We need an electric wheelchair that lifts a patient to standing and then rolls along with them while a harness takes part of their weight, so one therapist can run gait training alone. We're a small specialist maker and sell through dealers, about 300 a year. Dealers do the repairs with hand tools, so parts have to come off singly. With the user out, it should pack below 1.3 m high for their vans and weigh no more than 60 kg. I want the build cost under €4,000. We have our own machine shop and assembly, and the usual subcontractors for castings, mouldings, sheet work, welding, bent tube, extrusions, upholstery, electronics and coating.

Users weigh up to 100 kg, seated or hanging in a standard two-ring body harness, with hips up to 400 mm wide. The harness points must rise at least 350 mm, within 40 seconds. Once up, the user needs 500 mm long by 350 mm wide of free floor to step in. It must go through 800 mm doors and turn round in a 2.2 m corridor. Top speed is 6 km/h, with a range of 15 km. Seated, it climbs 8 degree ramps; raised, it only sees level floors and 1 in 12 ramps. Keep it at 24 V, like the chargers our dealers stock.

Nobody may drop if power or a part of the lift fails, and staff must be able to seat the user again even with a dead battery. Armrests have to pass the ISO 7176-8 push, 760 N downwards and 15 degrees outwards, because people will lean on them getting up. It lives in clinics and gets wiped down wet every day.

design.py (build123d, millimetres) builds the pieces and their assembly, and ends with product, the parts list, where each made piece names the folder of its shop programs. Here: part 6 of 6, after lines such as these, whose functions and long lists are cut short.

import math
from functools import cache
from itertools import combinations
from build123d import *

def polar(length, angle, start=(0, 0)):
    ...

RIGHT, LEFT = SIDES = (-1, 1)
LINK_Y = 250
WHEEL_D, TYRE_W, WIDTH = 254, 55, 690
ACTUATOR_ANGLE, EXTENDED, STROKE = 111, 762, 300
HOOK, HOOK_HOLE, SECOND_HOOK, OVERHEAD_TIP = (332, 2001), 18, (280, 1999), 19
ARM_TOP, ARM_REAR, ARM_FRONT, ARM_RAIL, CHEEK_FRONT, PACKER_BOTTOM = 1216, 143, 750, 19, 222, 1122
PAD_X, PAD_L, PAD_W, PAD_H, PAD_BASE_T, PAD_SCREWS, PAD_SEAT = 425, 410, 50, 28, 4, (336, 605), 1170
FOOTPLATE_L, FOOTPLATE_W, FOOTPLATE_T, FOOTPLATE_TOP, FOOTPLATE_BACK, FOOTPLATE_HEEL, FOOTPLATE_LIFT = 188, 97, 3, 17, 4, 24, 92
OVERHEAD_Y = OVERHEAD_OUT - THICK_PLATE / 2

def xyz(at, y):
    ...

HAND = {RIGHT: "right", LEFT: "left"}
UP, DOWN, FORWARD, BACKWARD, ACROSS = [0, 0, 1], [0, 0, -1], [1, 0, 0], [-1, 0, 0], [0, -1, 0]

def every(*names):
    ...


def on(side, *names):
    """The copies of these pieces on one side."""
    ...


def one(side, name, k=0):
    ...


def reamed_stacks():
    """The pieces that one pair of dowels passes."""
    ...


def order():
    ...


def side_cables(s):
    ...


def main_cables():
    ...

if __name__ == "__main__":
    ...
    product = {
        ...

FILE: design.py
        # Wheels: 0.76 Nm at 13 A x 25 x 0.94 = 18 Nm at 125 rpm, which is 6 km/h; 32 Nm at the bridge's 23 A. Each brake holds 2 Nm x 25 = 50 Nm.
        # Lift: 300 rpm x 2 mm = 10 mm/s; 1.3 Nm gives 1250 N. It needs no brake: the lead screw (2.8 degrees) locks itself down to a friction of 0.05.
        # Without a battery, a 4 mm hexagon key or a long bit in a drill goes through the foot of each cover into the motor's shaft; the lead lies outside the key's swing.
        "drives": [drive for s in SIDES for drive in (
            {"joint": f"{HAND[s]} wheel", "by": on(s, "Stator", "Rotor"), "rated": 18, "peak": 32, "speed": 750, "brake": True},
            {"joint": f"{HAND[s]} lift", "by": on(s, "Lift motor", "Lift motor shaft"), "rated": 1000, "peak": 1800, "speed": 10})],
        "tools": [{"on": one(s, "Overhead arm"), "at": xyz(HOOK, s * OVERHEAD_Y), "payload_kg": 50} for s in SIDES],
        "slings": [["Harness-1", "right overhead arm", "left overhead arm"]],
        "rolls": {"along": FORWARD, "wheels": [[f"{HAND[s]} {joint}", one(s, tyre)] for s in SIDES for joint, tyre in (("wheel", "Rear tyre"), ("caster wheel", "Caster tyre"))]},
        "carries": [{"on": every("Snap hook"), "newtons": 1000}],
        # At assembly each joint of the beam is screwed up in a jig, and its dowel holes are reamed through the stack at the smaller size; a floating reamer then opens
        #   those in which the dowel slides. The pieces of one side stay together as a set. So are leg and caster block reamed, and motor plate and thrust block,
        #   which two plugs hold at the gears' centre distance meanwhile.
        "tolerances": {"together": [list(pair) for stack in reamed_stacks() for pair in combinations(stack, 2)]},
        # Rails: 24 V from the battery (40 A fuse in the pack) by two 4 mm2 wires from its dock, 35 A through the power board's fuse and main relay to the bridges.
        #   The control rail, 24 V 1.2 A, is switched from the battery by the RUN line and is never fed by the motors. It carries brakes, lamps, the relay's coil,
        #   12 V 0.3 A for the gate drivers, 5 V 0.25 A from a step-down converter for the Hall sensors, and from that 3.3 V 0.1 A for the processors.
        # Relay: 47 ohms charge the bridges' capacitors first. Both processors read battery and bridge voltage, and both must agree to close it; a welded contact blocks the start.
        # Wheel motors: a three-phase bridge each, with all three currents measured and a comparator that trips it at 28 A; one 7 mm cable each (3 x 1.5 mm2, Hall sensors,
        #   brake coil, release switch), on to the brake by a 2.5 mm lead. Over 30 V the bridges brake by shorting the windings, and a suppressor diode clamps the rail.
        #   With the lift off its lower limit switches, they give at most 12.7 Nm a wheel, and at most 1 km/h in reverse.
        # Brakes: a low-side switch each, 0.33 A, on the control rail.
        # Lift motors: an H bridge each, 3.5 A peak; one 5 mm cable each (2 x 0.75 mm2, encoder, limit switches), on to the switch strip by a 2.5 mm lead.
        #   A shunt and amplifier give each motor's current, and so the load on its rod. Seated, the cushion doesn't rise at first but the hooks do: 30 kg on the harness is
        #   190 N on each rod. Without that load the lift stops and beeps after 15 mm, with the seat at 7 degrees; for an empty chair, hold the horn key as well.
        #   The last 60 mm of lowering run at half speed and with a warning tone, and a step in either current sends the lift back up.
        # Emergency lowering: the switch on the case takes both lift motors off their bridges and puts them straight on the battery, by a 3 mm lead from the dock with
        #   its own 10 A fuse and a 4 mm lead (4 x 0.75 mm2) to each lift socket. It needs neither board nor their fuses, and seats the user in 30 seconds.
        # Side lamps: a low-side switch each, 20 mA, by 2.5 mm leads.
        # Hand controller: one 5 mm cable (24 V and charge 2 A, serial line, RUN); joystick, lift keys, charge socket and sounder plug into the key board.
        #   The serial line has a suppressor array at its plug on each board.
        #   It reads the battery for its display, and under 22.5 V sounds a warning and only lowers.
        #   Each joystick axis has two opposed outputs on two converter pins; if their sum strays by 0.2 V, the processor clears RUN.
        #   The sounder, 24 V 30 mA, has a low-side switch and a 2 mm lead, and gives 72 dB(A) at 1 m through its port.
        # Stop: the on key sets a latch on the key board, and the off key clears it without the processor. With RUN gone, or its lead broken, the control rail dies:
        #   the brakes close, the gate drivers stop and the relay drops, also while the chair rolls.
        "cables": [*side_cables(RIGHT), *side_cables(LEFT), *main_cables()],
        "order": order(),
        "show": [{"move": {"right lift": -STROKE}, "seconds": 2}, {"move": {"right lift": 0, "right footplate": FOOTPLATE_LIFT, "left footplate": FOOTPLATE_LIFT}, "seconds": 2},
                 {"move": {"roll": 600, "joystick.lean": 10}, "seconds": 2}],
        "spec": {"size": [1100, WIDTH, 2020], "grams": 47000, "volts": 24,
                 "loads": [{"on": "Armrest-1", "newtons": 760, "way": [0, *polar(1, 255)], "at": [PAD_SCREWS[1], RIGHT * LINK_Y, ARM_TOP]}]},  # ISO 7176-8
    }
